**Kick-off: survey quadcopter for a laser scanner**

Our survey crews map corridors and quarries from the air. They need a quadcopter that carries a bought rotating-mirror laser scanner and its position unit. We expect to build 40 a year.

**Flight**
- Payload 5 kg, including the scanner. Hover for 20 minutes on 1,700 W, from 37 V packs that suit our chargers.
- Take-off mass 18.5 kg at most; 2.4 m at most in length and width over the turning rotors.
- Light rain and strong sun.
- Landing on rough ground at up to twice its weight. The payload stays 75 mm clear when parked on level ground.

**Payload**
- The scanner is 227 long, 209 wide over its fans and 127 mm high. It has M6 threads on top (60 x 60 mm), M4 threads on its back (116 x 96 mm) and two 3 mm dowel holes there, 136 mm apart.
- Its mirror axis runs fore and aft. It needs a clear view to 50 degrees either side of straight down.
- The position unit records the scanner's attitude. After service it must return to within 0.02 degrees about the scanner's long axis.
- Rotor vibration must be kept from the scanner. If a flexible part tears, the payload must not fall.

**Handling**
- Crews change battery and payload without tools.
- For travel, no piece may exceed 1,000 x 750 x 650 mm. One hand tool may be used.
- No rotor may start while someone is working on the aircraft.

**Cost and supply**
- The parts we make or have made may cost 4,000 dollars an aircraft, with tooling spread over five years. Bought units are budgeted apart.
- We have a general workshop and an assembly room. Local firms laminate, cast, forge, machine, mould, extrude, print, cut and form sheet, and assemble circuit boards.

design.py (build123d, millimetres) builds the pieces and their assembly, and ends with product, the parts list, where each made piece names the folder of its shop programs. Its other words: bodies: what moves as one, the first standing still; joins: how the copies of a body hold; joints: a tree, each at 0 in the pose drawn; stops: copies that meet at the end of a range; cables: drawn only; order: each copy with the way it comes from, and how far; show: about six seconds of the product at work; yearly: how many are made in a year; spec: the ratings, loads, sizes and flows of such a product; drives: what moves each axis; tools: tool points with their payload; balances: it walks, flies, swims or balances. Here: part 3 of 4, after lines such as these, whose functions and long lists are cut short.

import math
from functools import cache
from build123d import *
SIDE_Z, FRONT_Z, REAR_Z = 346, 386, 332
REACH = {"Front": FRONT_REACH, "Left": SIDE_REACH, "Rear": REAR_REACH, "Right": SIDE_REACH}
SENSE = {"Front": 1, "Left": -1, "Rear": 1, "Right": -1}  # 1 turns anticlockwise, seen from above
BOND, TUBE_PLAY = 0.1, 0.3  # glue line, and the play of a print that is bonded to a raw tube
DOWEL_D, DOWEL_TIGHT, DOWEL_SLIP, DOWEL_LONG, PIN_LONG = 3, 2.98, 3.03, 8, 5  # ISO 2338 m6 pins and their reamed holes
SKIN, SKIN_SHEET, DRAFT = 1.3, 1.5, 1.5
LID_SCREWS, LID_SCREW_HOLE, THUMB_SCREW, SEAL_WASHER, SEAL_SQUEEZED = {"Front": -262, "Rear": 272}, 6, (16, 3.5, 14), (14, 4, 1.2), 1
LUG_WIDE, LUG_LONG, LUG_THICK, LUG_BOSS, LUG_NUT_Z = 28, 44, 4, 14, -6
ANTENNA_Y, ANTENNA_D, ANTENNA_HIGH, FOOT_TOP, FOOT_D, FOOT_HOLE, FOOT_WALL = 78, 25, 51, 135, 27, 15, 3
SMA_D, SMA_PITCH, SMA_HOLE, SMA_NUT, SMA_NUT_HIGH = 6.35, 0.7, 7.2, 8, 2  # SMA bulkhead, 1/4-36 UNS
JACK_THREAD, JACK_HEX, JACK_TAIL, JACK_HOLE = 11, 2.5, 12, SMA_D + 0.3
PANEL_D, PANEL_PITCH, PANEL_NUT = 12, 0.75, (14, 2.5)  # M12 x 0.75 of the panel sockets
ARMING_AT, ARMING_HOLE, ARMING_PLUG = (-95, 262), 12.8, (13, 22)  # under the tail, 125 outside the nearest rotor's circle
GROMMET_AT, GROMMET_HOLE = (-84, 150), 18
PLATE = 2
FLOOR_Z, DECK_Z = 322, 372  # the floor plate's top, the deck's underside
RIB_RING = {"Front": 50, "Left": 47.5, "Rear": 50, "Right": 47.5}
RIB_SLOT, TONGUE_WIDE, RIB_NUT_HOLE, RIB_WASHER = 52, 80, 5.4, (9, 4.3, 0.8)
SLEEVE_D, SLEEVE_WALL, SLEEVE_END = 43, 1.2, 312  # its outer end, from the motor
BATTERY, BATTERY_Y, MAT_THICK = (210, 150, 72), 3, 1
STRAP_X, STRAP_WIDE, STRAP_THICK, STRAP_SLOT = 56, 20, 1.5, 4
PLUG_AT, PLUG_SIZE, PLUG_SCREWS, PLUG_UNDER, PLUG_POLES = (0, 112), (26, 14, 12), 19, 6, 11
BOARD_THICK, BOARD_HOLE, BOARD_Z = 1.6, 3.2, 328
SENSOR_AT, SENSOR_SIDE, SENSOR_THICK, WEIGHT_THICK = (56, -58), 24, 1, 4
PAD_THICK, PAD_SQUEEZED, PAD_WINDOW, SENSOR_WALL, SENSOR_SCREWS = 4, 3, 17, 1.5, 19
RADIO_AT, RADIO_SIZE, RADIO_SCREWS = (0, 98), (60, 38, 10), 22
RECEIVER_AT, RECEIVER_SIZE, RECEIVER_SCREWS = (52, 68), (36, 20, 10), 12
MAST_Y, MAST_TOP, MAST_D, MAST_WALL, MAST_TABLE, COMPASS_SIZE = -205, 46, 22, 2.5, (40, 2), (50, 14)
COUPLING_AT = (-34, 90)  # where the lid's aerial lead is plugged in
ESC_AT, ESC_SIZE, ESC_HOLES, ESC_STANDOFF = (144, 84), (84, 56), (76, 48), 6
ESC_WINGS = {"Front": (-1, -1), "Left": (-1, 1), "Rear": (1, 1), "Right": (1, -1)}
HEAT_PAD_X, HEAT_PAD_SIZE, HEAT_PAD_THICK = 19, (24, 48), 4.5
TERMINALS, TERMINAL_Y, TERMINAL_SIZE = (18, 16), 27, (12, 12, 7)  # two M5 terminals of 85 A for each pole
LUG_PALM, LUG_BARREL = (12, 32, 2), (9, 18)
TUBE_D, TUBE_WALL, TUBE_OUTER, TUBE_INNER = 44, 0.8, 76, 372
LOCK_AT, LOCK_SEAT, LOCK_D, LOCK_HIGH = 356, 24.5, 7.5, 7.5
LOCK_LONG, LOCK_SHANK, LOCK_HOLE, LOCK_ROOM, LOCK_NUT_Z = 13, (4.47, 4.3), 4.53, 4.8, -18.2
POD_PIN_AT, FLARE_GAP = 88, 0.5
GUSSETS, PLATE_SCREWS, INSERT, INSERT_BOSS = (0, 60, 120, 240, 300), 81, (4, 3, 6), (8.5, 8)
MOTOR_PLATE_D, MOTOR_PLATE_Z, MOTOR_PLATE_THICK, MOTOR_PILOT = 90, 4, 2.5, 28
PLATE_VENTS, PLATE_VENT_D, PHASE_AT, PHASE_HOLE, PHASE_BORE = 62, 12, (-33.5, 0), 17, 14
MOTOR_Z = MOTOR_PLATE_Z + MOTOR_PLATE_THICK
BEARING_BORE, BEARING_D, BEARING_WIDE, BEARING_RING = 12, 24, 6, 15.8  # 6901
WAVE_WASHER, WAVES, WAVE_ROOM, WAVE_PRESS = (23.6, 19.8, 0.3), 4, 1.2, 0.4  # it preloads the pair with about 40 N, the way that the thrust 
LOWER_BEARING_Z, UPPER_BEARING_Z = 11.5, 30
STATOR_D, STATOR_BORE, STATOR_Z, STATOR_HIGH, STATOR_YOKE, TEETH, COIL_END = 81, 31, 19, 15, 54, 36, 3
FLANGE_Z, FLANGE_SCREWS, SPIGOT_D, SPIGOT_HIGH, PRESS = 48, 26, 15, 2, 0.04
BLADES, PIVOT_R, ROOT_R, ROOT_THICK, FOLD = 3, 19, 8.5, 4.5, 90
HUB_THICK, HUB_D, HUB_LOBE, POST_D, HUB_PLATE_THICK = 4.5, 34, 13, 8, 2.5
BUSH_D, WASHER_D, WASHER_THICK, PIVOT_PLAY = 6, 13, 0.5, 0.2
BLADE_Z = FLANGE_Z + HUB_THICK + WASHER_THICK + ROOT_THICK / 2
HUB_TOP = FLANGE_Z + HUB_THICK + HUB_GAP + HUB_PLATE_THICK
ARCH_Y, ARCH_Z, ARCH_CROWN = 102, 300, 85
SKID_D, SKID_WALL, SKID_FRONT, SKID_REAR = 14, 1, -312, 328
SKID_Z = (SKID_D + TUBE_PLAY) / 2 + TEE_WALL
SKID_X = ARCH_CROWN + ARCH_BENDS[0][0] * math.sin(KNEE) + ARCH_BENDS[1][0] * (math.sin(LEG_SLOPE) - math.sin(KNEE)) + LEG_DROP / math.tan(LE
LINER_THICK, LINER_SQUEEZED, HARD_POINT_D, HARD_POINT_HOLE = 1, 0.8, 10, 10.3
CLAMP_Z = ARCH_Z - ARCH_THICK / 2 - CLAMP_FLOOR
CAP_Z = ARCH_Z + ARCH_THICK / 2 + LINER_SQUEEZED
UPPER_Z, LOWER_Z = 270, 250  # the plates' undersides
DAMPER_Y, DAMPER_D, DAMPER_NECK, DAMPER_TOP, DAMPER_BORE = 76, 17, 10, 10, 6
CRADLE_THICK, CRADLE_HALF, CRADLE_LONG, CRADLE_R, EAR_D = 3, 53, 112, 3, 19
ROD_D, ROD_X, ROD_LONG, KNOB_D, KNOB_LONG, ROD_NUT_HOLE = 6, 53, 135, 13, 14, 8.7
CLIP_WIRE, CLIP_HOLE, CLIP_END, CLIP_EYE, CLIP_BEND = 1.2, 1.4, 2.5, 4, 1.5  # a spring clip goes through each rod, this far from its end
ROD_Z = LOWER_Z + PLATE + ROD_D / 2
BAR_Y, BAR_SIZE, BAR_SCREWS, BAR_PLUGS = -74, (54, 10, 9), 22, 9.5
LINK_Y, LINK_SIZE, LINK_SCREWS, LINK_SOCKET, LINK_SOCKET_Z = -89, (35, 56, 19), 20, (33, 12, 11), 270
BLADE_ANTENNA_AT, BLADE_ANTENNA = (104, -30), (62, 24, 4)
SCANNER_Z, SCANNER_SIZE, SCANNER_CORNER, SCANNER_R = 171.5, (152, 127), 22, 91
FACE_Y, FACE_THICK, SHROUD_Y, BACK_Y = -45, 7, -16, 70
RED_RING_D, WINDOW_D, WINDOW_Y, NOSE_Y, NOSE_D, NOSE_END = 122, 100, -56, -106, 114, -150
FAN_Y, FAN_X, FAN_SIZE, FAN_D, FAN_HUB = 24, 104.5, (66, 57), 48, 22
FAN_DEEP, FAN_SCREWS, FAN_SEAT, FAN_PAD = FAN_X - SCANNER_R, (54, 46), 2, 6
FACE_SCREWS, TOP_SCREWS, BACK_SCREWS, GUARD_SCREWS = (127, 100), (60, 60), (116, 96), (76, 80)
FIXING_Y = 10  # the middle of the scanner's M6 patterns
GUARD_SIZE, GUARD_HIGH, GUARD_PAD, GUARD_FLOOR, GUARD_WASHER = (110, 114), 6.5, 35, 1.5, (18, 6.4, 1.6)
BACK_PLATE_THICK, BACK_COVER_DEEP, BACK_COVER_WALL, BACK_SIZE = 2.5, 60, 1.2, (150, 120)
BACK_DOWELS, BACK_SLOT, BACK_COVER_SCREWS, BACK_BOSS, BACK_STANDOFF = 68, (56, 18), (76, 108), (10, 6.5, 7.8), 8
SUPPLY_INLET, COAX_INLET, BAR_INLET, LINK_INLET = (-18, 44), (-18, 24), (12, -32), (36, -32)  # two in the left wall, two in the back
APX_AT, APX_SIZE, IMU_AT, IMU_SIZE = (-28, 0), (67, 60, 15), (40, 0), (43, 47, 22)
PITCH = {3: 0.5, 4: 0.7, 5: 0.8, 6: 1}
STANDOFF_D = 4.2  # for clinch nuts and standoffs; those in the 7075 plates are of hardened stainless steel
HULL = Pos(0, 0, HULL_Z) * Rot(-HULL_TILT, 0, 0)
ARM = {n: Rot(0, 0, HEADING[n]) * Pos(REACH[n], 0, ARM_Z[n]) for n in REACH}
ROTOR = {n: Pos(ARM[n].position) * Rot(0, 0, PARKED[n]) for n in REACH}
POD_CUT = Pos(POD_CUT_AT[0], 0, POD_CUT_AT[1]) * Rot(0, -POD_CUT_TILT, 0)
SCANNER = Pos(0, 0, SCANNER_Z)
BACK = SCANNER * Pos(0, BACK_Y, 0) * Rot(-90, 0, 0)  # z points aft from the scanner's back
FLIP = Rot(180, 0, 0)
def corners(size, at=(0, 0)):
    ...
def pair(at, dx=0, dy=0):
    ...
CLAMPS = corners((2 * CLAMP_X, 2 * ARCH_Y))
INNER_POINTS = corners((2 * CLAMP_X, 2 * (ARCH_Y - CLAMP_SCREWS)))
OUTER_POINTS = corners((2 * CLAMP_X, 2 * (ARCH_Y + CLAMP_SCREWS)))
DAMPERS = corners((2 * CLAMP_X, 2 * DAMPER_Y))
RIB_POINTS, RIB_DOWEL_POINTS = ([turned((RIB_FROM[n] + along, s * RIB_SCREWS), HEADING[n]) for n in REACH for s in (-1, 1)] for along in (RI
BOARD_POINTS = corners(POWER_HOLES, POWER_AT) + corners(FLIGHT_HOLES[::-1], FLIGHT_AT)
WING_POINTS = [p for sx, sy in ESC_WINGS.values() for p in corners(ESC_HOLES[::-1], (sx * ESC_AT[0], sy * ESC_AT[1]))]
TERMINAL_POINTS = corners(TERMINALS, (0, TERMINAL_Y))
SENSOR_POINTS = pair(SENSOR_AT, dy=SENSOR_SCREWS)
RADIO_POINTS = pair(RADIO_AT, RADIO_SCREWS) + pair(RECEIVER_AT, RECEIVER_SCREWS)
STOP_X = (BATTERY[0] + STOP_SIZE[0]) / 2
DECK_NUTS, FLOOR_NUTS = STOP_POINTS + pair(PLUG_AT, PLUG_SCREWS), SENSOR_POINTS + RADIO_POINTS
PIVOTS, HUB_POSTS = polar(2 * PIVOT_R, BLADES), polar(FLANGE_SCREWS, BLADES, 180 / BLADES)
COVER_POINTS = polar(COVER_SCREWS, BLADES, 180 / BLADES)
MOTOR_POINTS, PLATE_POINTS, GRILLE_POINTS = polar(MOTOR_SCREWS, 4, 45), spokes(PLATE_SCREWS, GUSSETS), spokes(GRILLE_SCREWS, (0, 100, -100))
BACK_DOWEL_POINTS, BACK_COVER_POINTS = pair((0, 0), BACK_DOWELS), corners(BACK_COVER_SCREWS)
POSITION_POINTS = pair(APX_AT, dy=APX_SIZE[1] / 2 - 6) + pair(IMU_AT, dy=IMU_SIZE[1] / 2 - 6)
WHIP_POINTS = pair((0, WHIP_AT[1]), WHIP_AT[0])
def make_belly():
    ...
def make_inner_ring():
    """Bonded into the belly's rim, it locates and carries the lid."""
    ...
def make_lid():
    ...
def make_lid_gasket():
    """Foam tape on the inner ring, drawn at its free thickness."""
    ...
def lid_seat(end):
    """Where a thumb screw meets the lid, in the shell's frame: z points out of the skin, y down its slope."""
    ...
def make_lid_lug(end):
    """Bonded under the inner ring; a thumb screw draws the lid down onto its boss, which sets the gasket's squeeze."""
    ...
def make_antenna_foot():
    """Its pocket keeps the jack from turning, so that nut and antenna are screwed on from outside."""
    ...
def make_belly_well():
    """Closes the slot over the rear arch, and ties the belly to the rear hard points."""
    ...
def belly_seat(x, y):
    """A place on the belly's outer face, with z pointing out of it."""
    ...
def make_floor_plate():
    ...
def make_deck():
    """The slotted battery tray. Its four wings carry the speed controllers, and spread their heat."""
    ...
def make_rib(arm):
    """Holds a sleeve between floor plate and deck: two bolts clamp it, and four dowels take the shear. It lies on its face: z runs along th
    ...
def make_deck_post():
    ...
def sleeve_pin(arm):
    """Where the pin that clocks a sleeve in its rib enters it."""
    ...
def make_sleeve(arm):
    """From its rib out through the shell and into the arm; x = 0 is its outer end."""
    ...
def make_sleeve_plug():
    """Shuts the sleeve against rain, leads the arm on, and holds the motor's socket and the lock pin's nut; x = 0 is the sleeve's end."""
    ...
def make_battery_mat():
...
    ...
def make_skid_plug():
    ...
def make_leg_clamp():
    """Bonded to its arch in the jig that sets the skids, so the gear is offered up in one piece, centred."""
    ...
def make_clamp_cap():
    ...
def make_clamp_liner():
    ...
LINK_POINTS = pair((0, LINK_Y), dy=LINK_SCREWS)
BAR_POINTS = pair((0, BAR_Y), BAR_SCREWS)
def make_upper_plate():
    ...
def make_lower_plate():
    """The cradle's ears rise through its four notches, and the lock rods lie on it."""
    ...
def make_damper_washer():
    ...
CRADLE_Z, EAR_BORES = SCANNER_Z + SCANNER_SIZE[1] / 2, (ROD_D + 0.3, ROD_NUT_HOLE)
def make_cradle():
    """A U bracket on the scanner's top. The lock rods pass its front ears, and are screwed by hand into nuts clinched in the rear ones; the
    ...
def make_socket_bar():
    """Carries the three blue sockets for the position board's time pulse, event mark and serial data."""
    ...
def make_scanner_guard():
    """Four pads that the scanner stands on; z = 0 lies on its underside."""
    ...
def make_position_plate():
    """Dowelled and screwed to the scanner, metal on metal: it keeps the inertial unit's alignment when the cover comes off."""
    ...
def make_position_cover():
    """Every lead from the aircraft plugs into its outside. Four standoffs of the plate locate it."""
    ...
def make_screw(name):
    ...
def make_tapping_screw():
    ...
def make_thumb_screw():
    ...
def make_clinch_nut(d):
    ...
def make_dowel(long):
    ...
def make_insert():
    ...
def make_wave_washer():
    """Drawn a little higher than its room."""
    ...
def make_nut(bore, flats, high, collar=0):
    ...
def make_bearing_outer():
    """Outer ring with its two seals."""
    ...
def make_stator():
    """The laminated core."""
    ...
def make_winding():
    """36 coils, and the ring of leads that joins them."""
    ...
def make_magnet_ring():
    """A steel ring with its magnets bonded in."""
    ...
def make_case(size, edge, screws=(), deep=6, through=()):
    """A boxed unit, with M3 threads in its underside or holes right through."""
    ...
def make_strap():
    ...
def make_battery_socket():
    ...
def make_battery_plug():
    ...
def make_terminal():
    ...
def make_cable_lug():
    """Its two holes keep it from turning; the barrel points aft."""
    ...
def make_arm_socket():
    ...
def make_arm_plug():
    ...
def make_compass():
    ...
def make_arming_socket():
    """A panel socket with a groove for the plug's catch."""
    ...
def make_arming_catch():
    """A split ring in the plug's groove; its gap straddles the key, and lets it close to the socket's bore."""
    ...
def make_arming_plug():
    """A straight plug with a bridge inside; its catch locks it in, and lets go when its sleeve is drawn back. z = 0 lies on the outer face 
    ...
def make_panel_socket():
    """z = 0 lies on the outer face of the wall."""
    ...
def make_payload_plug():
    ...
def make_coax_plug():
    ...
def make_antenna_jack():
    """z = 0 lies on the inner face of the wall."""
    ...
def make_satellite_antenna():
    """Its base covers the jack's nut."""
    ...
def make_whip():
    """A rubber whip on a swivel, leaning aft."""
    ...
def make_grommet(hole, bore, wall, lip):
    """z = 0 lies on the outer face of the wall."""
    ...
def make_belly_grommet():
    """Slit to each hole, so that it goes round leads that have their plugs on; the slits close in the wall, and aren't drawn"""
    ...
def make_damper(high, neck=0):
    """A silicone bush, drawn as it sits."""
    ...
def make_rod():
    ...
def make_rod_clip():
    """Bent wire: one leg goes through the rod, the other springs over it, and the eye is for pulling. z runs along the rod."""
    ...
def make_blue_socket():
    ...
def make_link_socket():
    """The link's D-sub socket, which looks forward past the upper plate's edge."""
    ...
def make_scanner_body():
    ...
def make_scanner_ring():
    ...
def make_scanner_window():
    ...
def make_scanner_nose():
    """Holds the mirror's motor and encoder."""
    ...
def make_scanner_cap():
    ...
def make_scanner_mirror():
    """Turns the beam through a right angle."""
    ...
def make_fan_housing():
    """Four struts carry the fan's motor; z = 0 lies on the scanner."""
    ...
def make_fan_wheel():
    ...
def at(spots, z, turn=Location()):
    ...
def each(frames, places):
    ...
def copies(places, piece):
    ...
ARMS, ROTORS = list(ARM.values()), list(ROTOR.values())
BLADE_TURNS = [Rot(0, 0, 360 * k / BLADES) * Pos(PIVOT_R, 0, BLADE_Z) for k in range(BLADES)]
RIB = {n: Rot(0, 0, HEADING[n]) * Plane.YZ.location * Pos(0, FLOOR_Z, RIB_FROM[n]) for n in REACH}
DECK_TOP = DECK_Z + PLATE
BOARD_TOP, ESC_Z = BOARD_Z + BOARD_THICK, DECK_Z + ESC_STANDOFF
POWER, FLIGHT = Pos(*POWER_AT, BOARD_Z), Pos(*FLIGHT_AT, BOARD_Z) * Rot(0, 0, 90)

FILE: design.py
ESC = {n: Pos(sx * ESC_AT[0], sy * ESC_AT[1], ESC_Z) * Rot(0, 0, sy * 90) for n, (sx, sy) in ESC_WINGS.items()}
LUG_Z = BOARD_THICK + TERMINAL_SIZE[2]
SLEEVE_ENDS = [arm * Pos(-SLEEVE_END, 0, 0) for arm in ARMS]
MAST = Pos(0, MAST_Y, FRONT_Z)
SENSOR_Z = FLOOR_Z + PAD_SQUEEZED
PAD_GIVE = (PAD_THICK - PAD_SQUEEZED) / 2
DAMPER_Z = UPPER_Z + PLATE + DAMPER_TOP
GUARD = SCANNER * Pos(0, FIXING_Y, -SCANNER_SIZE[1] / 2) * FLIP
FORWARD = Rot(90, 0, 0)  # turns +z toward the nose
FANS = [SCANNER * Plane((side * SCANNER_R, FAN_Y, 0), x_dir=(0, 1, 0), z_dir=(side, 0, 0)).location for side in (-1, 1)]
COVER = BACK * Pos(0, 0, BACK_PLATE_THICK)
KNOB_Y = -CRADLE_LONG / 2
CLIPS = [Pos(0, KNOB_Y - KNOB_LONG + ROD_LONG - CLIP_END, ROD_Z) * Rot(0, 0, a) * Pos(-ROD_X, 0, 0) * FORWARD for a in (0, 180)]
WHIPS = [belly_seat(x, y) for x, y in WHIP_POINTS]
LID_SEATS = [HULL * lid_seat(end) for end in LID_SCREWS]
ANTENNA = HULL * Pos(0, ANTENNA_Y, FOOT_TOP)
ARMING, GROMMET = belly_seat(*ARMING_AT), belly_seat(*GROMMET_AT)
LEFT_WALL = lambda spot: COVER * Pos(-BACK_SIZE[0] / 2, *spot) * Rot(0, -90, 0)
PANELS = [LEFT_WALL(SUPPLY_INLET), *each([COVER], at([BAR_INLET, LINK_INLET], BACK_COVER_DEEP))]
JACKS = [ANTENNA * Pos(0, 0, -FOOT_WALL), Pos(*COUPLING_AT, DECK_Z) * Rot(0, 0, 180), LEFT_WALL(COAX_INLET) * Pos(0, 0, -BACK_COVER_WALL)]
JACK_NUTS = [jack * Pos(0, 0, wall) for jack, wall in zip(JACKS, (FOOT_WALL, PLATE, BACK_COVER_WALL))]

if __name__ == "__main__":
    assembly = Compound(children=[
        Pos(0, 0, FLOOR_Z - PLATE) * make_floor_plate(),  # Floor plate-1
        Pos(0, 0, DECK_Z) * make_deck(),  # Deck-1
        RIB["Front"] * make_rib("Front"),  # Front rib-1
        RIB["Rear"] * make_rib("Rear"),  # Rear rib-1
        *copies([RIB["Left"], RIB["Right"]], make_rib("Left")),  # Side rib
        *copies(at(RIB_POINTS, DECK_TOP + RIB_WASHER[2]), make_screw("ISO4762 M4x60")),  # Rib screw
        *copies(at(RIB_POINTS, DECK_TOP), make_washer(*RIB_WASHER)),  # Rib washer
        *copies(at(RIB_POINTS, FLOOR_Z - PLATE, FLIP), make_clinch_nut(4)),  # Rib nut
        *copies(at(RIB_DOWEL_POINTS, FLOOR_Z - PLATE) + at(RIB_DOWEL_POINTS, DECK_TOP, FLIP) + each([BACK], at(BACK_DOWEL_POINTS, BACK_PLATE_THICK, FLIP)), make_dowel(DOWEL_LONG)),  # Dowel
        *copies([end * Pos(sleeve_pin(n), 0, RIB_RING[n] / 2) * FLIP for n, end in zip(REACH, SLEEVE_ENDS)] + each(ARMS, [Pos(-POD_PIN_AT, 0, -TUBE_D / 2)]), make_dowel(PIN_LONG)),  # Clocking pin
        *copies(at(INNER_POINTS, DECK_TOP), make_screw("ISO7380 M4x8")),  # Frame screw
        *copies(at(INNER_POINTS, FLOOR_Z), make_deck_post()),  # Deck post
        *copies(SLEEVE_ENDS[::2], make_sleeve("Front")),  # Long sleeve
        *copies(SLEEVE_ENDS[1::2], make_sleeve("Left")),  # Short sleeve
        *copies(SLEEVE_ENDS, make_sleeve_plug()),  # Sleeve plug
        *copies(each(ARMS, [Pos(-LOCK_AT, 0, LOCK_NUT_Z)]), make_nut(4, 7, 3.2, 1.8)),  # Arm nut
        *copies(each(SLEEVE_ENDS, [Plane.YZ.location]), make_arm_socket()),  # Arm socket
        *copies(each(SLEEVE_ENDS, [Plane.YZ.location]), make_arm_plug()),  # Arm plug
        HULL * make_belly(),  # Belly-1
        HULL * make_inner_ring(),  # Inner ring-1
        HULL * make_lid(),  # Lid-1
        HULL * make_lid_gasket(),  # Lid gasket-1
        LID_SEATS[0] * make_lid_lug("Front"),  # Front lug-1
        LID_SEATS[1] * make_lid_lug("Rear"),  # Rear lug-1
        *copies(each(LID_SEATS, [Pos(0, 0, LUG_NUT_Z) * FLIP]), make_nut(4, 7, 3.2)),  # Lid nut
        *copies(LID_SEATS, make_washer(*SEAL_WASHER)),  # Seal washer
        *copies(each(LID_SEATS, [Pos(0, 0, SEAL_SQUEEZED)]), make_thumb_screw()),  # Thumb screw
        HULL * make_antenna_foot(),  # Antenna foot-1
        Location() * make_belly_well(),  # Belly well-1
        GROMMET * make_belly_grommet(),  # Grommet-1
        ARMING * make_arming_socket(),  # Arming socket-1
        ARMING * make_arming_plug(),  # Arming plug-1
        ARMING * make_arming_catch(),  # Arming catch-1
        *copies([ARMING * Pos(0, 0, -SKIN - BOND) * FLIP, *each(PANELS, [Pos(0, 0, -BACK_COVER_WALL) * FLIP])], make_nut(PANEL_D, *PANEL_NUT)),  # Panel nut
        *copies(JACKS, make_antenna_jack()),  # Antenna jack
        *copies(JACKS[1:], make_coax_plug()),  # Coax plug
        ANTENNA * make_satellite_antenna(),  # Satellite antenna-1
        *copies(WHIPS, make_whip()),  # Whip antenna
        *copies(JACK_NUTS + each(WHIPS, [Pos(0, 0, -SKIN - BOND) * FLIP]), make_nut(SMA_D, SMA_NUT, SMA_NUT_HIGH)),  # Antenna nut
        Pos(0, BATTERY_Y, DECK_TOP) * make_battery_mat(),  # Battery mat-1
        Pos(0, BATTERY_Y, DECK_TOP + MAT_THICK) * make_case(BATTERY, 6),  # Battery-1
        *copies(at(pair((0, BATTERY_Y), STRAP_X), DECK_TOP), make_strap()),  # Battery strap
        *copies([Pos(0, BATTERY_Y, DECK_TOP) * Rot(0, 0, a) * Pos(STOP_X, 0, 0) for a in (0, 180)], make_battery_stop()),  # Battery stop
        Pos(*PLUG_AT, DECK_TOP) * make_battery_socket(),  # Battery socket-1
        Pos(*PLUG_AT, DECK_TOP) * make_battery_plug(),  # Battery plug-1
        *copies(at(DECK_NUTS, DECK_Z, FLIP) + at(FLOOR_NUTS, FLOOR_Z - PLATE, FLIP) + at(BAR_POINTS, LOWER_Z, FLIP), make_clinch_nut(3)),  # Clinch nut
        *copies(at(DECK_NUTS, DECK_TOP + 4) + at(SENSOR_POINTS, FLOOR_Z + 4), make_screw("ISO7380 M3x8")),  # Fitting screw
        *copies(at(BOARD_POINTS, FLOOR_Z - PLATE), make_washer(STANDOFF_D, 3, BOARD_Z - FLOOR_Z + PLATE)),  # Board standoff
        POWER * make_power_board(),  # Power board-1
        *copies(each([POWER], at(TERMINAL_POINTS, BOARD_THICK)), make_terminal()),  # Board terminal
        *copies(each([POWER], at(pair((0, TERMINAL_Y), TERMINALS[0] / 2), LUG_Z)), make_cable_lug()),  # Cable lug
        *copies(each([POWER], at(TERMINAL_POINTS, LUG_Z + LUG_PALM[2])), make_screw("ISO7380 M5x8")),  # Terminal screw
        FLIGHT * make_flight_controller(),  # Flight controller-1
        *copies(at(WING_POINTS, DECK_Z), make_washer(STANDOFF_D, 3, ESC_STANDOFF)),  # Wing standoff
        *copies(each(ESC.values(), [Pos(HEAT_PAD_X, 0, PLATE - ESC_STANDOFF)]), make_heat_pad()),  # Heat pad
        *copies(ESC.values(), make_speed_controller()),  # Speed controller
        MAST * make_compass_mast(),  # Compass mast-1
        MAST * Pos(0, 0, MAST_TOP) * make_compass(),  # Satellite receiver-1
        *copies(at(BOARD_POINTS, BOARD_TOP) + at(WING_POINTS, ESC_Z + BOARD_THICK), make_screw("ISO7380 M3x6")),  # Board screw
        *copies(at([SENSOR_AT], FLOOR_Z - PAD_GIVE) + at([SENSOR_AT], SENSOR_Z + WEIGHT_THICK + SENSOR_THICK - PAD_GIVE), make_sensor_pad()),  # Sensor pad
        Pos(*SENSOR_AT, SENSOR_Z) * make_sensor_weight(),  # Sensor weight-1
        Pos(*SENSOR_AT, SENSOR_Z + WEIGHT_THICK) * make_sensor_board(),  # Sensor board-1
        Pos(*SENSOR_AT, FLOOR_Z) * make_sensor_box(),  # Sensor box-1
        Pos(*RADIO_AT, FLOOR_Z) * make_case(RADIO_SIZE, 3, through=pair((0, 0), RADIO_SCREWS)),  # Data radio-1
        Pos(*RECEIVER_AT, FLOOR_Z) * make_case(RECEIVER_SIZE, 2, through=pair((0, 0), RECEIVER_SCREWS)),  # Control receiver-1
        *copies(at(RADIO_POINTS, FLOOR_Z + RADIO_SIZE[2]), make_screw("ISO7380 M3x14")),  # Radio screw
        *copies(at(LINK_POINTS, UPPER_Z, FLIP), make_screw("ISO7380 M3x6")),  # Unit screw
        *copies(ARMS, make_arm_tube()),  # Arm tube
        ARM["Front"] * make_flare("Front"),  # Front flare-1
        ARM["Left"] * make_flare("Left"),  # Left flare-1
        ARM["Rear"] * make_flare("Rear"),  # Rear flare-1
        ARM["Right"] * make_flare("Right"),  # Right flare-1
        *copies(each(ARMS, [Pos(-LOCK_AT, 0, -LOCK_SEAT) * FLIP]), make_lock_pin()),  # Lock pin
        *copies(ARMS, make_pod_shell(1)),  # Left pod shell
        *copies(ARMS, make_pod_shell(-1)),  # Right pod shell
        *copies(ARMS, make_pod_frame()),  # Pod frame
        *copies(each(ARMS, [POD_CUT]), make_grille()),  # Grille
        *copies(each(each(ARMS, [POD_CUT]), at(GRILLE_POINTS, -1.2, FLIP)), make_tapping_screw()),  # Grille screw
        *copies(each(ARMS, [Pos(0, 0, MOTOR_PLATE_Z)]), make_motor_plate()),  # Motor plate
        *copies(each(ARMS, at(PLATE_POINTS, MOTOR_PLATE_Z)), make_insert()),  # Pod insert
        *copies(each(ARMS, at(PLATE_POINTS, MOTOR_Z)), make_screw("ISO7380 M3x8")),  # Plate screw
        *copies(each(ARMS, at([PHASE_AT], MOTOR_Z)), make_grommet(PHASE_HOLE, PHASE_BORE, MOTOR_PLATE_THICK, 1)),  # Phase grommet
        *copies(ARMS, make_motor_base()),  # Motor base
        *copies(each(ARMS, at(MOTOR_POINTS, MOTOR_PLATE_Z, FLIP)), make_screw("ISO7380 M4x8")),  # Motor screw
        *copies(ARMS, make_stator()),  # Stator
        *copies(ARMS, make_winding()),  # Winding
        *copies(each(ARMS, [Pos(0, 0, LOWER_BEARING_Z), Pos(0, 0, UPPER_BEARING_Z)]), make_bearing_outer()),  # Bearing outer
        *copies(each(ARMS, [Pos(0, 0, UPPER_BEARING_Z - WAVE_ROOM - WAVE_PRESS / 2)]), make_wave_washer()),  # Wave washer
        *copies(each(ROTORS, [Pos(0, 0, LOWER_BEARING_Z), Pos(0, 0, UPPER_BEARING_Z)]), make_washer(BEARING_RING, BEARING_BORE, BEARING_WIDE)),  # Bearing inner
        *copies(ROTORS, make_magnet_ring()),  # Magnet ring
        *copies(ROTORS, make_bell()),  # Bell
        *copies(ROTORS, make_shaft()),  # Shaft
        *copies(each(ROTORS, [Pos(0, 0, BASE_TOP)]), make_ring("Shaft spacer")),  # Shaft spacer
        *copies(each(ROTORS, [Pos(0, 0, LOWER_BEARING_Z + BEARING_WIDE)]), make_ring("Bearing spacer")),  # Bearing spacer
        *copies(each(ROTORS, [Pos(0, 0, LOWER_BEARING_Z) * FLIP]), make_ring("End washer")),  # End washer
        *copies(each(ROTORS, [Pos(0, 0, LOWER_BEARING_Z - RINGS["End washer"][2]) * FLIP]), make_screw("ISO7380 M4x8")),  # End screw
        *copies(ROTORS, make_cooling_cover()),  # Cooling cover
        *copies(each(ROTORS, at(COVER_POINTS, FLANGE_Z - 0.2)), make_screw("ISO10642 M3x8")),  # Cover screw
        *copies(each(ROTORS, [Pos(0, 0, FLANGE_Z)]), make_hub()),  # Hub
        *copies(each(ROTORS, [Pos(0, 0, HUB_TOP - HUB_PLATE_THICK)]), make_hub_plate()),  # Hub plate
        *copies(each(ROTORS, at(HUB_POSTS, HUB_TOP)), make_screw("ISO7380 M3x20")),  # Hub screw
        *copies(each(ROTORS, at(PIVOTS, HUB_TOP)), make_screw("ISO7380 M4x14")),  # Pivot screw
        *copies(each(ROTORS, at(PIVOTS, FLANGE_Z + HUB_THICK)), make_ring("Pivot bush")),  # Pivot bush
        *copies(each(ROTORS, at(PIVOTS, FLANGE_Z + HUB_THICK) + at(PIVOTS, BLADE_Z + ROOT_THICK / 2)), make_blade_washer()),  # Blade washer
        *copies(each(ROTORS, at(PIVOTS, BLADE_Z + ROOT_THICK / 2 + WASHER_THICK)), make_friction_pad()),  # Friction pad
        *copies(each([ROTOR["Front"], ROTOR["Rear"]], BLADE_TURNS), make_blade(1)),  # Anticlockwise blade
        *copies(each([ROTOR["Left"], ROTOR["Right"]], BLADE_TURNS), make_blade(-1)),  # Clockwise blade
        *copies(at(pair((0, 0), dy=ARCH_Y), 0), make_arch()),  # Arch
        *copies(at(pair((0, 0), SKID_X), SKID_Z), make_skid()),  # Skid
        *copies(each(FEET.values(), at(pair((0, 0), dy=ARCH_Y), 0)), make_tee()),  # Tee
        *copies(at(pair((0, SKID_FRONT), SKID_X), SKID_Z, FORWARD) + at(pair((0, SKID_REAR), SKID_X), SKID_Z, FORWARD * FLIP), make_skid_plug()),  # Skid plug
        *copies(at(CLAMPS, CLAMP_Z), make_leg_clamp()),  # Leg clamp
        *copies(at(CLAMPS, CAP_Z - LINER_THICK), make_clamp_liner()),  # Clamp liner
        *copies(at(CLAMPS, CAP_Z), make_clamp_cap()),  # Clamp cap
        *copies(at(INNER_POINTS + OUTER_POINTS, CAP_Z + PLATE), make_ring("Hard point")),  # Hard point
        *copies(at(INNER_POINTS, CLAMP_Z, FLIP) + at(OUTER_POINTS, FLOOR_Z), make_screw("ISO4762 M4x35")),  # Clamp screw
        *copies(at(OUTER_POINTS, UPPER_Z + PLATE), make_payload_post()),  # Payload post
        Pos(0, 0, UPPER_Z) * make_upper_plate(),  # Upper plate-1
        *copies(at(OUTER_POINTS, UPPER_Z, FLIP), make_screw("ISO7380 M4x8")),  # Post screw
        Pos(0, LINK_Y, UPPER_Z + PLATE) * make_case(LINK_SIZE, 2, pair((0, 0), dy=LINK_SCREWS)),  # Payload link-1
        Pos(0, LINK_Y - LINK_SIZE[1] / 2, LINK_SOCKET_Z) * FORWARD * make_link_socket(),  # Link socket-1
        Pos(*BLADE_ANTENNA_AT, UPPER_Z + PLATE) * make_case(BLADE_ANTENNA, 4),  # Blade antenna-1
        *copies(at(DAMPERS, UPPER_Z + PLATE), make_damper(DAMPER_TOP, PLATE)),  # Upper damper
        *copies(at(DAMPERS, LOWER_Z + PLATE), make_damper(UPPER_Z - LOWER_Z - PLATE)),  # Lower damper
        *copies(at(DAMPERS, LOWER_Z + PLATE), make_ring("Damper sleeve")),  # Damper sleeve
        *copies(at(DAMPERS, DAMPER_Z), make_damper_washer()),  # Damper washer
        *copies(at(DAMPERS, DAMPER_Z + PLATE), make_screw("ISO7380 M4x40")),  # Hanger screw
        *copies(at(DAMPERS, LOWER_Z, FLIP), make_nut(4, 7, 3.2, 1.8)),  # Hanger nut
        Pos(0, 0, LOWER_Z) * make_lower_plate(),  # Lower plate-1
        Pos(0, BAR_Y, LOWER_Z + PLATE) * make_socket_bar(),  # Socket bar-1
        *copies(at(BAR_POINTS, LOWER_Z + PLATE + BAR_SIZE[2]), make_screw("ISO7380 M3x14")),  # Bar screw
        *copies(at([(k * BAR_PLUGS, BAR_Y - BAR_SIZE[1] / 2) for k in (-1, 0, 1)], LOWER_Z + PLATE + BAR_SIZE[2] / 2, FORWARD), make_blue_socket()),  # Blue socket
        Pos(0, 0, CRADLE_Z) * make_cradle(),  # Cradle-1
        *copies(at(corners(TOP_SCREWS, (0, FIXING_Y)), CRADLE_Z + CRADLE_THICK) + each([GUARD], at(corners(GUARD_SCREWS), GUARD_FLOOR + GUARD_WASHER[2])), make_screw("ISO7380 M6x10")),  # Scanner screw
        *copies(each([GUARD], at(corners(GUARD_SCREWS), GUARD_FLOOR)), make_washer(*GUARD_WASHER)),  # Guard washer

        *copies(at(pair((0, KNOB_Y - KNOB_LONG), ROD_X), ROD_Z, FORWARD), make_rod()),  # Lock rod
        *copies(CLIPS, make_rod_clip()),  # Rod clip
        *copies(at(pair((0, KNOB_Y), ROD_X), ROD_Z, FORWARD), make_ring("Lock knob")),  # Lock knob
        *copies(at(pair((0, -KNOB_Y), ROD_X), ROD_Z, FORWARD * FLIP), make_clinch_nut(6)),  # Lock nut
        SCANNER * make_scanner_body(),  # Scanner body-1
        SCANNER * make_scanner_ring(),  # Scanner ring-1
        SCANNER * make_scanner_window(),  # Scanner window-1
        SCANNER * make_scanner_nose(),  # Scanner nose-1
        SCANNER * make_scanner_cap(),  # Scanner cap-1
        SCANNER * make_scanner_mirror(),  # Scanner mirror-1
        *copies(FANS, make_fan_housing()),  # Fan housing
        *copies(FANS, make_fan_wheel()),  # Fan wheel
        *copies(each(FANS, at(corners(FAN_SCREWS), FAN_DEEP - FAN_SEAT)), make_screw("ISO7380 M3x16")),  # Fan screw
        *copies(each([SCANNER * FORWARD], at(corners(FACE_SCREWS), -FACE_Y - 4)), make_screw("ISO4762 M4x8")),  # Face screw
        GUARD * make_scanner_guard(),  # Scanner guard-1
        BACK * make_position_plate(),  # Position plate-1
        BACK * Pos(*APX_AT, BACK_PLATE_THICK) * make_case(APX_SIZE, 3, pair((0, 0), dy=APX_SIZE[1] / 2 - 6), 7),  # Position board-1
        BACK * Pos(*IMU_AT, BACK_PLATE_THICK) * make_case(IMU_SIZE, 3, pair((0, 0), dy=IMU_SIZE[1] / 2 - 6), 7),  # Inertial unit-1
        *copies(each([BACK], at(POSITION_POINTS, 0, FLIP)), make_screw("ISO10642 M3x8")),  # Position screw
        *copies(each([BACK], at(corners(BACK_SCREWS), BACK_PLATE_THICK)), make_screw("ISO4762 M4x10")),  # Back screw
        *copies(each([BACK], at(BACK_COVER_POINTS, 0)), make_washer(STANDOFF_D, 3, BACK_STANDOFF)),  # Cover standoff
        COVER * make_position_cover(),  # Position cover-1
        *copies(each([COVER], at(BACK_COVER_POINTS, BACK_BOSS[2])), make_screw("ISO7380 M3x8")),  # Housing screw
        *copies(PANELS, make_panel_socket()),  # Panel socket
        *copies(PANELS, make_payload_plug()),  # Payload plug
    ])


# ---- The product

WHITE, BLACK, CARBON, ALU = "#f2f2f0 paint", "#1b1b1d paint", "#2a2c31 paint", "aluminium"
AL, AL_HARD, STAINLESS = "aluminium 6061-T6", "aluminium 7075-T6", "stainless steel 303"
MADE = {
    "Belly": ("ASA", WHITE), "Lid": ("ASA", WHITE), "Inner ring": ("ASA", "black plastic"),
    "Front lug": ("ASA", "black plastic"), "Rear lug": ("ASA", "black plastic"), "Antenna foot": ("resin", WHITE), "Belly well": ("ASA", "black plastic"),
    "Floor plate": (AL_HARD, CARBON), "Deck": (AL_HARD, CARBON), "Front rib": (AL, ALU), "Rear rib": (AL, ALU), "Side rib": (AL, ALU), "Deck post": (AL, ALU),
    "Long sleeve": (AL, ALU), "Short sleeve": (AL, ALU), "Battery stop": ("ASA", "black plastic"), "Battery mat": ("foam", "dark grey foam"),
    "Power board": ("FR4", "green"), "Flight controller": ("FR4", "green"), "Sensor board": ("FR4", "green"), "Speed controller": ("FR4", "green"),
    "Sensor pad": ("foam", "dark grey foam"), "Sensor weight": ("brass C260", "brass"), "Sensor box": ("ASA", "black plastic"), "Heat pad": ("silicone", "grey rubber"),
    "Arm tube": (AL, WHITE), "Sleeve plug": ("ASA", "black plastic"), "Front flare": ("resin", WHITE), "Left flare": ("resin", WHITE), "Rear flare": ("resin", WHITE), "Right flare": ("resin", WHITE),
    "Lock pin": (AL_HARD, BLACK), "Left pod shell": ("ASA", WHITE), "Right pod shell": ("ASA", WHITE), "Pod frame": ("ASA", "black plastic"),
    "Grille": ("ASA", "black plastic"), "Motor plate": (AL, ALU),
    "Motor base": (AL, ALU), "Bell": (AL, BLACK), "Shaft": (STAINLESS, "stainless steel"), "Shaft spacer": (STAINLESS, "stainless steel"), "End washer": (STAINLESS, "stainless steel"),
    "Bearing spacer": (AL, ALU), "Friction pad": ("silicone", "black rubber"),
    "Cooling cover": ("ASA", WHITE), "Hub": (AL_HARD, BLACK), "Hub plate": (AL_HARD, BLACK), "Pivot bush": (STAINLESS, "stainless steel"), "Blade washer": ("acetal (POM)", "white plastic"),
    "Anticlockwise blade": ("PA6-GF30", "#1b1b1d plastic"), "Clockwise blade": ("PA6-GF30", "#1b1b1d plastic"),
    "Arch": (AL_HARD, CARBON), "Skid": (AL_HARD, CARBON), "Tee": ("ASA", CARBON), "Skid plug": ("ASA", "black plastic"),
    "Leg clamp": (AL, BLACK), "Clamp cap": (AL, BLACK), "Clamp liner": ("rubber EPDM", "black rubber"), "Hard point": (AL, ALU), "Payload post": (AL, BLACK),
    "Upper plate": (AL, CARBON), "Lower plate": (AL, CARBON), "Damper sleeve": (AL, ALU), "Damper washer": (AL, BLACK), "Socket bar": ("ASA", "black plastic"),
    "Cradle": ("aluminium 5052-H32", BLACK), "Lock knob": (AL, "#1590d0 paint"), "Scanner guard": ("ASA", "black plastic"),
    "Position plate": (AL, BLACK), "Position cover": ("ASA", "black plastic"), "Compass mast": ("ASA", "black plastic"),
}
STANDARD = {  # screws into metal that have no lock nut are set with thread locker, except those turned by hand
    "Frame screw": "ISO7380 M4x8", "Fitting screw": "ISO7380 M3x8", "Board screw": "ISO7380 M3x6", "Unit screw": "ISO7380 M3x6", "Grille screw": "TAPPING 2.2x6.5",
    "Board standoff": "STANDOFF M3x8", "Wing standoff": "STANDOFF M3x6", "Motor screw": "ISO7380 M4x8", "End screw": "ISO7380 M4x8", "Cover screw": "ISO10642 M3x8",
    "Hub screw": "ISO7380 M3x20", "Pivot screw": "ISO7380 M4x14", "Bearing outer": "BEARING 6901", "Bearing inner": "BEARING 6901", "Clamp screw": "ISO4762 M4x35",
    "Post screw": "ISO7380 M4x8", "Hanger screw": "ISO7380 M4x40", "Hanger nut": "ISO10511 M4", "Bar screw": "ISO7380 M3x14", "Scanner screw": "ISO7380 M6x10",
    "Face screw": "ISO4762 M4x8", "Position screw": "ISO10642 M3x8", "Back screw": "ISO4762 M4x10", "Fan screw": "ISO7380 M3x16",
    "Lid nut": "ISO4032 M4", "Lock nut": "CLINCH M6", "Arm nut": "ISO10511 M4", "Clinch nut": "CLINCH M3", "Radio screw": "ISO7380 M3x14", "Terminal screw": "ISO7380 M5x8",
    "Rib screw": "ISO4762 M4x60", "Rib washer": "ISO7089 M4", "Rib nut": "CLINCH M4", "Dowel": f"ISO2338 {DOWEL_D}x{DOWEL_LONG}", "Clocking pin": f"ISO2338 {DOWEL_D}x{PIN_LONG}",
    "Pod insert": "INSERT M3x6", "Plate screw": "ISO7380 M3x8", "Cover standoff": "STANDOFF M3x8", "Housing screw": "ISO7380 M3x8",
}


def threads(d, spots, z0, z1, male=False, pitch=None, plane=Plane.XY):
    return [{"male": male, "d": d, "pitch": pitch or PITCH[d], "from": list(plane.from_local_coords((x, y, z0))), "to": list(plane.from_local_coords((x, y, z1)))} for x, y in spots]


def bought(name, finish, material, grams, **more):
    return {"bought": name, "finish": finish, "material": material, "grams": grams, **more}


MOTOR = "frameless outer-rotor brushless motor 8115, 36 slots, 42 poles, 125 rpm/V, 37 V 35 A"
LIDAR = "laser scanner RIEGL VUX-1UAV with mirror motor, 24 V 60 W, IP64"
FAN = "cooling fan 48 mm in an aluminium housing, 24 V 2 W"
ISOLATOR = "two-pole anti-spark battery connector with panel flange, 150 A"
LINK = "payload Wi-Fi and Ethernet link with D-sub service socket, 24 V 3 W"
MT60 = "keyed three-pole motor connector AMASS MT60, 30 A and 60 A peak"
PUSH_PULL = "keyed push-pull connector, 10 poles of 5 A, IP67: panel socket M12 x 0.75 and elbow plug"
ARMING_PAIR = "keyed push-pull connector, 2 poles of 5 A, IP67, coded apart from the payload's: panel socket M12 x 0.75 and straight red plug with a bridge"
MIDDLE = [(0, 0)]
SCANNER_THREADS = [
    *threads(4, corners(FACE_SCREWS), -FACE_Y - 4, -FACE_Y - 14, plane=Plane.XZ),
    *threads(4, corners(BACK_SCREWS), -BACK_Y, 10 - BACK_Y, plane=Plane.XZ),
    *threads(6, corners(TOP_SCREWS, (0, FIXING_Y)), SCANNER_SIZE[1] / 2, SCANNER_SIZE[1] / 2 - 10),
    *threads(6, corners(GUARD_SCREWS, (0, FIXING_Y)), -SCANNER_SIZE[1] / 2, 10 - SCANNER_SIZE[1] / 2),
    *(t for s in (-1, 1) for t in threads(3, corners(FAN_SCREWS, (FAN_Y, 0)), s * SCANNER_R, s * (SCANNER_R - FAN_PAD), plane=Plane.YZ)),
]
UNITS = {
    "Stator": bought(MOTOR, "#4f6b2a paint", "electrical steel", 165),
    "Winding": bought(MOTOR, "copper", "copper", 60),
    "Magnet ring": bought(MOTOR, "steel", "steel", 85),
    "Scanner body": bought(LIDAR, "#e4e5e7 paint", "aluminium", 2562, threads=SCANNER_THREADS),
    "Scanner ring": bought(LIDAR, "#c8202a paint", "aluminium", 140),
    "Scanner window": bought(LIDAR, "#20161a glass", "glass", 95),
    "Scanner nose": bought(LIDAR, "#dcdde0 paint", "aluminium", 660),
    "Scanner cap": bought(LIDAR, "#ee1020 paint", "aluminium", 60),
    "Scanner mirror": bought(LIDAR, "chrome", "aluminium", 105),
    "Fan housing": bought(FAN, "#ececee paint", "aluminium", 50),
    "Fan wheel": bought(FAN, "black plastic", "PBT", 10),
    "Position board": bought("survey satellite and inertial board Applanix APX-20, 24 V 4 W", "dark grey paint", "aluminium", 90, threads=threads(3, pair((0, 0), dy=APX_SIZE[1] / 2 - 6), 0, 7)),
    "Inertial unit": bought("external inertial unit of the APX-20, 5 V 1 W", ALU, "aluminium", 100, threads=threads(3, pair((0, 0), dy=IMU_SIZE[1] / 2 - 6), 0, 7)),
    "Battery": bought("lithium polymer battery 10S 37 V 21 Ah with protection board, 200 A fuse and thermistor", "#30343c plastic", "lithium polymer", 4600),
    "Battery strap": bought("hook-and-loop battery strap 20 x 600", "black fabric", "fabric", 11),
    "Battery socket": bought(ISOLATOR, "#e0b020 plastic", "PA6", 14),
    "Battery plug": bought(ISOLATOR, "#e0b020 plastic", "PA6", 14),
    "Data radio": bought("encrypted data radio 2.4 GHz, 5 V 3 W", ALU, "aluminium", 55),
    "Control receiver": bought("control receiver 2.4 GHz, 5 V 0.5 W", "black plastic", "ABS", 12),
    "Payload link": bought(LINK, BLACK, "aluminium", 45, threads=threads(3, pair((0, 0), dy=LINK_SCREWS), 0, 6)),
    "Link socket": bought(LINK, "steel", "steel", 8),
    "Blade antenna": bought("self-adhesive Wi-Fi antenna 62 x 24", "#c9cacc plastic", "ABS", 6),
    "Blue socket": bought("push-pull panel socket, 5 mm", "#1590d0 plastic", "PA6", 2),
    "Satellite antenna": bought("helical satellite antenna L1/L2, SMA base with O-ring, 5 V", "black plastic", "PC", 25, threads=threads(SMA_D, MIDDLE, SMA_NUT_HIGH + 0.5, JACK_THREAD - FOOT_WALL + 1, False, SMA_PITCH)),
    "Antenna jack": bought("SMA bulkhead jack for 2.5 mm cable", "brass", "brass", 3, threads=threads(SMA_D, MIDDLE, 0, JACK_THREAD, True, SMA_PITCH)),
    "Coax plug": bought("SMA elbow plug with knurled coupling nut", "brass", "brass", 4, threads=threads(SMA_D, MIDDLE, JACK_THREAD - 5, JACK_THREAD, False, SMA_PITCH)),
    "Satellite receiver": bought("satellite receiver with patch antenna and three-axis compass, self-adhesive, 5 V 0.7 W", "black plastic", "ABS", 32),
    "Arming socket": bought(ARMING_PAIR, BLACK, "aluminium", 5, threads=threads(PANEL_D, MIDDLE, 0, -8, True, PANEL_PITCH)),
    "Arming plug": bought(ARMING_PAIR, "#c8202a paint", "aluminium", 9),
    "Arming catch": bought(ARMING_PAIR, "stainless steel", "stainless steel", 0.15, flexible=True),
    "Panel socket": bought(PUSH_PULL, BLACK, "aluminium", 5, threads=threads(PANEL_D, MIDDLE, 0, -8, True, PANEL_PITCH)),
    "Payload plug": bought(PUSH_PULL, BLACK, "aluminium", 9),
    "Panel nut": bought("panel nut M12 x 0.75", "steel", "brass", 1.2, threads=threads(PANEL_D, MIDDLE, 0, PANEL_NUT[1], False, PANEL_PITCH)),
    "Arm socket": bought(MT60, "#e0b020 plastic", "PA6", 4),
    "Arm plug": bought(MT60, "#e0b020 plastic", "PA6", 3),
    "Board terminal": bought("solder terminal Wuerth REDCUBE 74655095, M5, 85 A", "tin", "brass", 5, threads=threads(5, MIDDLE, 0, TERMINAL_SIZE[2])),
    "Cable lug": bought("two-hole tubular cable lug 16 mm2, M5 at 16, sleeved", "tin", "copper", 12),
    "Wave washer": bought("bearing preload wave washer 19.8 x 23.6 x 0.3, four waves, 1.6 high", "blackened steel", "spring steel", 0.3, flexible=True),
    "Whip antenna": bought("whip antenna 2.4 GHz, SMA bulkhead", "black plastic", "PC", 9, threads=threads(SMA_D, MIDDLE, 0, -8, True, SMA_PITCH)),
    "Antenna nut": bought("SMA nut 1/4-36", "brass", "brass", 0.5, threads=threads(SMA_D, MIDDLE, 0, SMA_NUT_HIGH, False, SMA_PITCH)),
    "Lid gasket": bought("self-adhesive soft EPDM foam tape 12 x 2", "black rubber", "foam", 4),
    "Thumb screw": bought("flat knurled thumb screw DIN 653 M4 x 14, white head", WHITE, "aluminium", 2.4, threads=threads(4, MIDDLE, 0, -THUMB_SCREW[2], True)),
    "Seal washer": bought("EPDM sealing washer 4 x 14 x 1.2", "white rubber", "rubber", 0.2),
    "Grommet": bought("split cable grommet for three leads of 6, 3 and 2.5 in an 18 hole", "black rubber", "rubber", 1.5),
    "Guard washer": bought("large washer ISO 7093, 6.4 x 18 x 1.6", "blackened steel", "stainless steel", 2.8),
    "Lock rod": bought(f"threaded rod M6 x {ROD_LONG}, drilled {CLIP_HOLE} across, {CLIP_END} from its end", "steel", "steel", 24, threads=threads(ROD_D, MIDDLE, 0, -ROD_LONG, True)),
    "Rod clip": bought(f"spring clip of {CLIP_WIRE} wire with an eye, for a 6 mm rod", "stainless steel", "stainless steel", 0.4, flexible=True),
    "Phase grommet": bought("cable grommet 14 in a 17 hole", "black rubber", "rubber", 0.5),
    "Upper damper": bought("silicone damper bush 17 x 10 with neck", "black rubber", "silicone", 2),
    "Lower damper": bought("silicone damper bush 17 x 18", "black rubber", "silicone", 4),
}
PIECES = {
    **{n: {"folder": n.lower().replace(" ", "_"), "material": m, "finish": f} for n, (m, f) in MADE.items()},
    **{n: {"bought": b} for n, b in STANDARD.items()},
    **UNITS,
}
for name in ("Hub screw", "Pivot screw", "Clamp screw", "Hanger screw", "Hanger nut", "Back screw"):
    PIECES[name]["finish"] = "blackened steel"


def named(piece, first, last=None):
    return [f"{piece}-{k}" for k in range(first, (last or first) + 1)]


def share(piece, k, count, before=0):
    """The copies of a piece that belong to arm k, which has count of them."""
    return named(piece, before + k * count + 1, before + (k + 1) * count)


def put(names, way, travel, **more):
    return {"put": [names] if isinstance(names, str) else names, "from": [round(v, 6) for v in way], "travel": travel, **more}


UP, DOWN, FORE, AFT, LEFT = (0, 0, 1), (0, 0, -1), (0, -1, 0), (0, 1, 0), Vector(-1, 0, 0)
SHELL_UP = Plane(HULL).z_dir
SLEEVES = {"Front": "Long sleeve-1", "Left": "Short sleeve-1", "Rear": "Long sleeve-2", "Right": "Short sleeve-2"}
RIBS = {"Front": "Front rib-1", "Left": "Side rib-1", "Rear": "Rear rib-1", "Right": "Side rib-2"}
LIDAR_PARTS = [f"Scanner {n}-1" for n in ("body", "ring", "window", "nose", "cap", "mirror")]

bodies = {"frame": ["Floor plate-1"], "mirror": ["Scanner mirror-1"]}
joints, stops, drives, joins, rib_steps, arm_steps, rotor_steps = [], [], [], [], [], [], []
for k, n in enumerate(REACH):
    one = lambda piece: f"{piece}-{k + 1}"
    rotor, out, under = f"{n.lower()} rotor", Plane(ARM[n]).x_dir, -Plane(ARM[n] * POD_CUT).z_dir
    shells, left = (one("Left pod shell"), one("Right pod shell")), Plane(ARM[n]).y_dir
    blades = share("Anticlockwise blade" if SENSE[n] > 0 else "Clockwise blade", k // 2, BLADES)
    inners, outers, washers = share("Bearing inner", k, 2), share("Bearing outer", k, 2), share("Blade washer", k, 2 * BLADES)
    bodies[rotor] = [*map(one, ("Bell", "Magnet ring", "Shaft", "Shaft spacer", "Bearing spacer", "End washer", "End screw", "Cooling cover", "Hub", "Hub plate")), *inners, *washers,
                     *(c for piece in ("Cover screw", "Hub screw", "Pivot screw", "Pivot bush", "Friction pad") for c in share(piece, k, BLADES))]
    joints.append({"name": rotor, "type": "hinge", "on": "frame", "moves": rotor, "at": list((ROTOR[n] * Pos(0, 0, STATOR_Z)).position), "axis": [0, 0, SENSE[n]]})
    # 4,000 rpm is the motor's own limit; these blades take its peak torque at 3,200 rpm
    drives.append({"joint": rotor, "by": [one("Stator"), one("Magnet ring")], "rated": 1.5, "peak": 2.5, "speed": 4000 * 6, "brake": False})
    for j, blade in enumerate(blades):
        hinge = f"{n.lower()} blade {j + 1}"
        bodies[hinge] = [blade]
        joints.append({"name": hinge, "type": "hinge", "on": rotor, "moves": hinge, "at": list((ROTOR[n] * BLADE_TURNS[j]).position), "axis": [0, 0, SENSE[n]], "range": [-FOLD, FOLD], "holds_by": [washers[BLADES + j], blade]})
        stops += [{"joint": hinge, "at": end, "between": [blade, one("Hub")]} for end in (-FOLD, FOLD)]
    flare, dowels, rib_pin, pod_pin = f"{n} flare-1", (share("Dowel", k, 2), share("Dowel", k, 2, len(RIB_DOWEL_POINTS))), one("Clocking pin"), f"Clocking pin-{k + 5}"
    joins += [[a, b, "glue"] for a, b in ((SLEEVES[n], RIBS[n]), (one("Sleeve plug"), SLEEVES[n]), (one("Arm nut"), one("Sleeve plug")), (one("Arm socket"), one("Sleeve plug")), (flare, one("Arm tube")),
                                          (shells[0], shells[1]), *((shell, held) for shell in shells for held in (one("Arm tube"), one("Pod frame"))), (pod_pin, one("Arm tube")),
                                          (one("Stator"), one("Motor base")), (one("Magnet ring"), one("Bell")))]
    joins += [[a, b, "press"] for a, b in ((one("Shaft"), one("Bell")), (outers[0], one("Motor base")), *((c, RIBS[n]) for c in (*dowels[0], *dowels[1], rib_pin)),
                                           *((c, one("Pod frame")) for c in share("Pod insert", k, len(GUSSETS))))]
    joins += [[one("Phase grommet"), one("Motor plate"), "snap"]]  # squeezed through its hole
    rib_steps += [
        {"group": f"{n} root", "steps": [
            {"put": [RIBS[n]]}, put(dowels[0], DOWN, 10), put(dowels[1], UP, 10), put(SLEEVES[n], out, 25), put(rib_pin, UP, 8),
            {"group": f"{n} sleeve plug", "steps": [{"put": [one("Sleeve plug")]}, put(one("Arm nut"), -out, 14), put(one("Arm socket"), out, 20)]}, put(f"@{n} sleeve plug", out, 55)]},
        put(f"@{n} root", UP, 40),
    ]
    arm_steps += [
        {"group": f"{n} arm", "steps": [
            {"put": [one("Arm tube")]}, put(flare, -out, 55),
            {"group": f"{n} pod", "steps": [{"put": [one("Pod frame")]}, put(share("Pod insert", k, len(GUSSETS)), UP, 40), put(shells[0], left, 65), put(shells[1], -left, 65)]}, put(f"@{n} pod", out, 40), put(pod_pin, DOWN, 8),
            {"group": f"{n} motor plate", "steps": [{"put": [one("Motor plate")]}, put(one("Phase grommet"), UP, 6)]}, put(f"@{n} motor plate", UP, 45), put(share("Plate screw", k, len(GUSSETS)), UP, 45),
            {"group": f"{n} motor", "steps": [
                {"put": [one("Motor base")]}, put([outers[0], inners[0]], DOWN, 16), put(one("Bearing spacer"), UP, 22), put(one("Wave washer"), UP, 10), put([outers[1], inners[1]], UP, 10),
                put([one("Stator"), one("Winding")], UP, 25), put(one("Shaft spacer"), UP, 6),
                {"group": f"{n} bell", "steps": [{"put": [one("Bell")]}, put(one("Magnet ring"), DOWN, 8), put(one("Shaft"), UP, 42)]}, put(f"@{n} bell", UP, 35),
                put(one("End washer"), DOWN, 10), put(one("End screw"), DOWN, 18)]},
            put(f"@{n} motor", UP, 40), put(share("Motor screw", k, 4), DOWN, 55), put(one("Grille"), under, 10), put(share("Grille screw", k, 3), under, 12)]},
        put(one("Arm plug"), out, 12), put(f"@{n} arm", out, 135), put(one("Lock pin"), DOWN, 18),
    ]
    rotor_steps += [
        put(one("Cooling cover"), UP, 20), put(share("Cover screw", k, BLADES), UP, 12), put(one("Hub"), UP, 8), put(washers[:BLADES], UP, 10), put(share("Pivot bush", k, BLADES), UP, 10),
        put(blades, UP, 12), put(washers[BLADES:], UP, 6), put(share("Friction pad", k, BLADES), UP, 6), put(one("Hub plate"), UP, 6), put(share("Hub screw", k, BLADES), UP, 25), put(share("Pivot screw", k, BLADES), UP, 16),
    ]
joints.append({"name": "mirror", "type": "hinge", "on": "frame", "moves": "mirror", "at": [0, NOSE_Y, SCANNER_Z], "axis": [0, 1, 0]})
drives.append({"joint": "mirror", "by": ["Scanner nose-1", "Scanner mirror-1"], "rated": 0.05, "peak": 0.15, "speed": 200 * 360, "brake": False})

joins += [[a, b, "glue"] for a, b in (
    ("Inner ring-1", "Belly-1"), ("Lid gasket-1", "Inner ring-1"), *((f"{end} lug-1", held) for k, end in enumerate(LID_SCREWS) for held in ("Inner ring-1", f"Lid nut-{k + 1}")),
    ("Antenna foot-1", "Lid-1"), ("Belly well-1", "Belly-1"),
    *(("Belly-1" if k % 2 else "Belly well-1", f"Hard point-{k}") for k in range(1, 9)), ("Sensor board-1", "Sensor weight-1"), ("Sensor pad-1", "Sensor weight-1"), ("Sensor pad-2", "Sensor board-1"),
    ("Blade antenna-1", "Upper plate-1"), ("Battery mat-1", "Deck-1"), *((c, "Socket bar-1") for c in named("Blue socket", 1, 3)), *((f"Lock knob-{k}", f"Lock rod-{k}") for k in (1, 2)),
    *((f"Tee-{k + 1}", f"Skid-{k // 2 + 1}") for k in range(4)), *((f"Tee-{k + 1}", f"Arch-{k % 2 + 1}") for k in range(4)), *((f"Skid plug-{k + 1}", f"Skid-{k % 2 + 1}") for k in range(4)),
    *((f"Clamp liner-{k}", f"Clamp cap-{k}") for k in range(1, 5)), *((f"Leg clamp-{k + 1}", f"Arch-{k % 2 + 1}") for k in range(4)),
    *((c, "Deck-1") for c in named("Heat pad", 1, 4)), ("Compass mast-1", SLEEVES["Front"]), ("Satellite receiver-1", "Compass mast-1"))]
joins += [[c, held, "press"] for held, pressed in (
    ("Floor plate-1", named("Board standoff", 1, 8) + named("Rib nut", 1, 8) + named("Clinch nut", 7, 12)), ("Deck-1", named("Wing standoff", 1, 16) + named("Clinch nut", 1, 6)),
    ("Lower plate-1", named("Clinch nut", 13, 14)), ("Cradle-1", named("Lock nut", 1, 2)), ("Position plate-1", named("Cover standoff", 1, 4)), ("Scanner body-1", named("Dowel", 17, 18))) for c in pressed]
joins += [[c, "Power board-1", "solder"] for c in named("Board terminal", 1, 4)]
joins += [["Grommet-1", "Belly-1", "snap"]]  # squeezed through its hole
joins += [[f"Rod clip-{k}", f"Lock rod-{k}", "snap"] for k in (1, 2)]  # sprung over its rod
joins += [["Arming catch-1", held, "snap"] for held in ("Arming plug-1", "Arming socket-1")]  # locked in until the plug's sleeve is drawn back
joins += [[c, held, "tie"] for c in named("Battery strap", 1, 2) for held in ("Battery-1", "Deck-1")]  # hook-and-loop straps

order = [
    {"put": ["Floor plate-1"]}, put(named("Board standoff", 1, 8) + named("Clinch nut", 7, 12) + named("Rib nut", 1, 8), DOWN, 12),
    {"group": "power board", "steps": [{"put": ["Power board-1"]}, put(named("Board terminal", 1, 4), UP, 6)]}, put("@power board", UP, 10), put("Flight controller-1", UP, 10), put(named("Board screw", 1, 8), UP, 10),
    put(named("Cable lug", 1, 2), UP, 10), put(named("Terminal screw", 1, 4), UP, 12),
    put("Sensor pad-1", UP, 8), put("Sensor weight-1", UP, 8), put("Sensor board-1", UP, 8), put("Sensor pad-2", UP, 8), put("Sensor box-1", UP, 20), put(named("Fitting screw", 7, 8), UP, 20),
    put(["Data radio-1", "Control receiver-1"], UP, 10), put(named("Radio screw", 1, 4), UP, 18),
    *rib_steps, put(named("Deck post", 1, 4), UP, 10),
    {"group": "deck", "steps": [{"put": ["Deck-1"]}, put(named("Clinch nut", 1, 6) + named("Wing standoff", 1, 16), DOWN, 10), put("Antenna jack-2", DOWN, 14), put("Antenna nut-2", UP, 12)]},
    put("@deck", UP, 55), put(named("Rib washer", 1, 8), UP, 45), put(named("Rib screw", 1, 8), UP, 65), put(named("Frame screw", 1, 4), UP, 45),
    put([*named("Battery stop", 1, 2), "Battery socket-1"], UP, 20), put(named("Fitting screw", 1, 6), UP, 20),
    put(named("Heat pad", 1, 4), UP, 10), put(named("Speed controller", 1, 4), UP, 10), put(named("Board screw", 9, 24), UP, 10), put("Compass mast-1", UP, 10), put("Satellite receiver-1", UP, 10),
    {"group": "belly", "steps": [{"put": ["Belly-1"]}, put("Belly well-1", UP, 80), put(named("Hard point", 1, 8), DOWN, 40), put("Grommet-1", SHELL_UP, 10),
                                 put("Arming socket-1", Plane(ARMING).z_dir, 25), put("Panel nut-1", -Plane(ARMING).z_dir, 22),
                                 *(s for k, seat in enumerate(WHIPS) for s in (put(f"Whip antenna-{k + 1}", Plane(seat).z_dir, 12), put(f"Antenna nut-{k + 4}", -Plane(seat).z_dir, 10)))]},
    put("@belly", DOWN, 100),
    {"group": "landing gear", "steps": [
        {"put": ["Arch-1"]}, put("Tee-1", -Plane(FEET[-1]).z_dir, 22), put("Tee-3", -Plane(FEET[1]).z_dir, 22), put(named("Skid", 1, 2), FORE, 480),
        {"group": "rear arch", "steps": [{"put": ["Arch-2"]}, put("Tee-2", -Plane(FEET[-1]).z_dir, 22), put("Tee-4", -Plane(FEET[1]).z_dir, 22)]}, put("@rear arch", AFT, 260),
        put(named("Skid plug", 1, 2), FORE, 16), put(named("Skid plug", 3, 4), AFT, 16), put(named("Leg clamp", 1, 4), DOWN, 25), put(named("Clamp liner", 1, 4), UP, 10), put(named("Clamp cap", 1, 4), UP, 10)]},
    put("@landing gear", DOWN, 40), put(named("Clamp screw", 1, 4), DOWN, 40), put(named("Payload post", 1, 4), DOWN, 10), put(named("Clamp screw", 5, 8), UP, 60),
    {"group": "ring", "steps": [{"put": ["Inner ring-1"]}, *(put(c, -Plane(LID_SEATS[k]).z_dir, 14) for k, end in enumerate(LID_SCREWS) for c in (f"{end} lug-1", f"Lid nut-{k + 1}"))]},
    put("@ring", SHELL_UP, 90), put("Lid gasket-1", SHELL_UP, 30),
    *arm_steps,
    {"group": "mount", "steps": [
        {"put": ["Upper plate-1"]}, put(["Payload link-1", "Link socket-1"], UP, 12), put("Blade antenna-1", UP, 10), put(named("Unit screw", 1, 2), DOWN, 10),
        put(named("Upper damper", 1, 4), UP, 10), put(named("Lower damper", 1, 4), DOWN, 10), put(named("Damper sleeve", 1, 4), UP, 35), put(named("Damper washer", 1, 4), UP, 6), put(named("Hanger screw", 1, 4), UP, 45),
        {"group": "lower plate", "steps": [{"put": ["Lower plate-1"]}, put(named("Clinch nut", 13, 14), DOWN, 6), put("Socket bar-1", UP, 6), put(named("Bar screw", 1, 2), UP, 16), put(named("Blue socket", 1, 3), FORE, 14)]},
        put("@lower plate", DOWN, 12), put(named("Hanger nut", 1, 4), DOWN, 10)]},
    put("@mount", DOWN, 30), put(named("Post screw", 1, 4), DOWN, 12),
    {"group": "payload", "steps": [
        {"put": LIDAR_PARTS}, put(named("Face screw", 1, 4), FORE, 14),
        *(s for k, seat in enumerate(FANS) for s in (put([f"Fan housing-{k + 1}", f"Fan wheel-{k + 1}"], Plane(seat).z_dir, 10), put(share("Fan screw", k, 4), Plane(seat).z_dir, 20))),
        {"group": "cradle", "steps": [{"put": ["Cradle-1"]}, put(named("Lock nut", 1, 2), AFT, 6)]}, put("@cradle", UP, 10), put(named("Scanner screw", 1, 4), UP, 14),
        put("Scanner guard-1", DOWN, 10), put(named("Guard washer", 1, 4), DOWN, 8), put(named("Scanner screw", 5, 8), DOWN, 16), put(named("Dowel", 17, 18), AFT, 10),
        {"group": "position unit", "steps": [{"put": ["Position plate-1"]}, put(named("Cover standoff", 1, 4), FORE, 12), put(["Position board-1", "Inertial unit-1"], AFT, 10), put(named("Position screw", 1, 4), FORE, 12)]},
        put("@position unit", AFT, 10), put(named("Back screw", 1, 4), AFT, 14),
        {"group": "position cover", "steps": [
            {"put": ["Position cover-1"]}, *(s for k, seat in enumerate(PANELS) for s in (put(f"Panel socket-{k + 1}", Plane(seat).z_dir, 15), put(f"Panel nut-{k + 2}", -Plane(seat).z_dir, 14))),
            put("Antenna jack-3", -LEFT, 14), put("Antenna nut-3", LEFT, 12)]},
        put("@position cover", AFT, 30), put(named("Housing screw", 1, 4), AFT, 65)]},
    put("@payload", DOWN, 25),
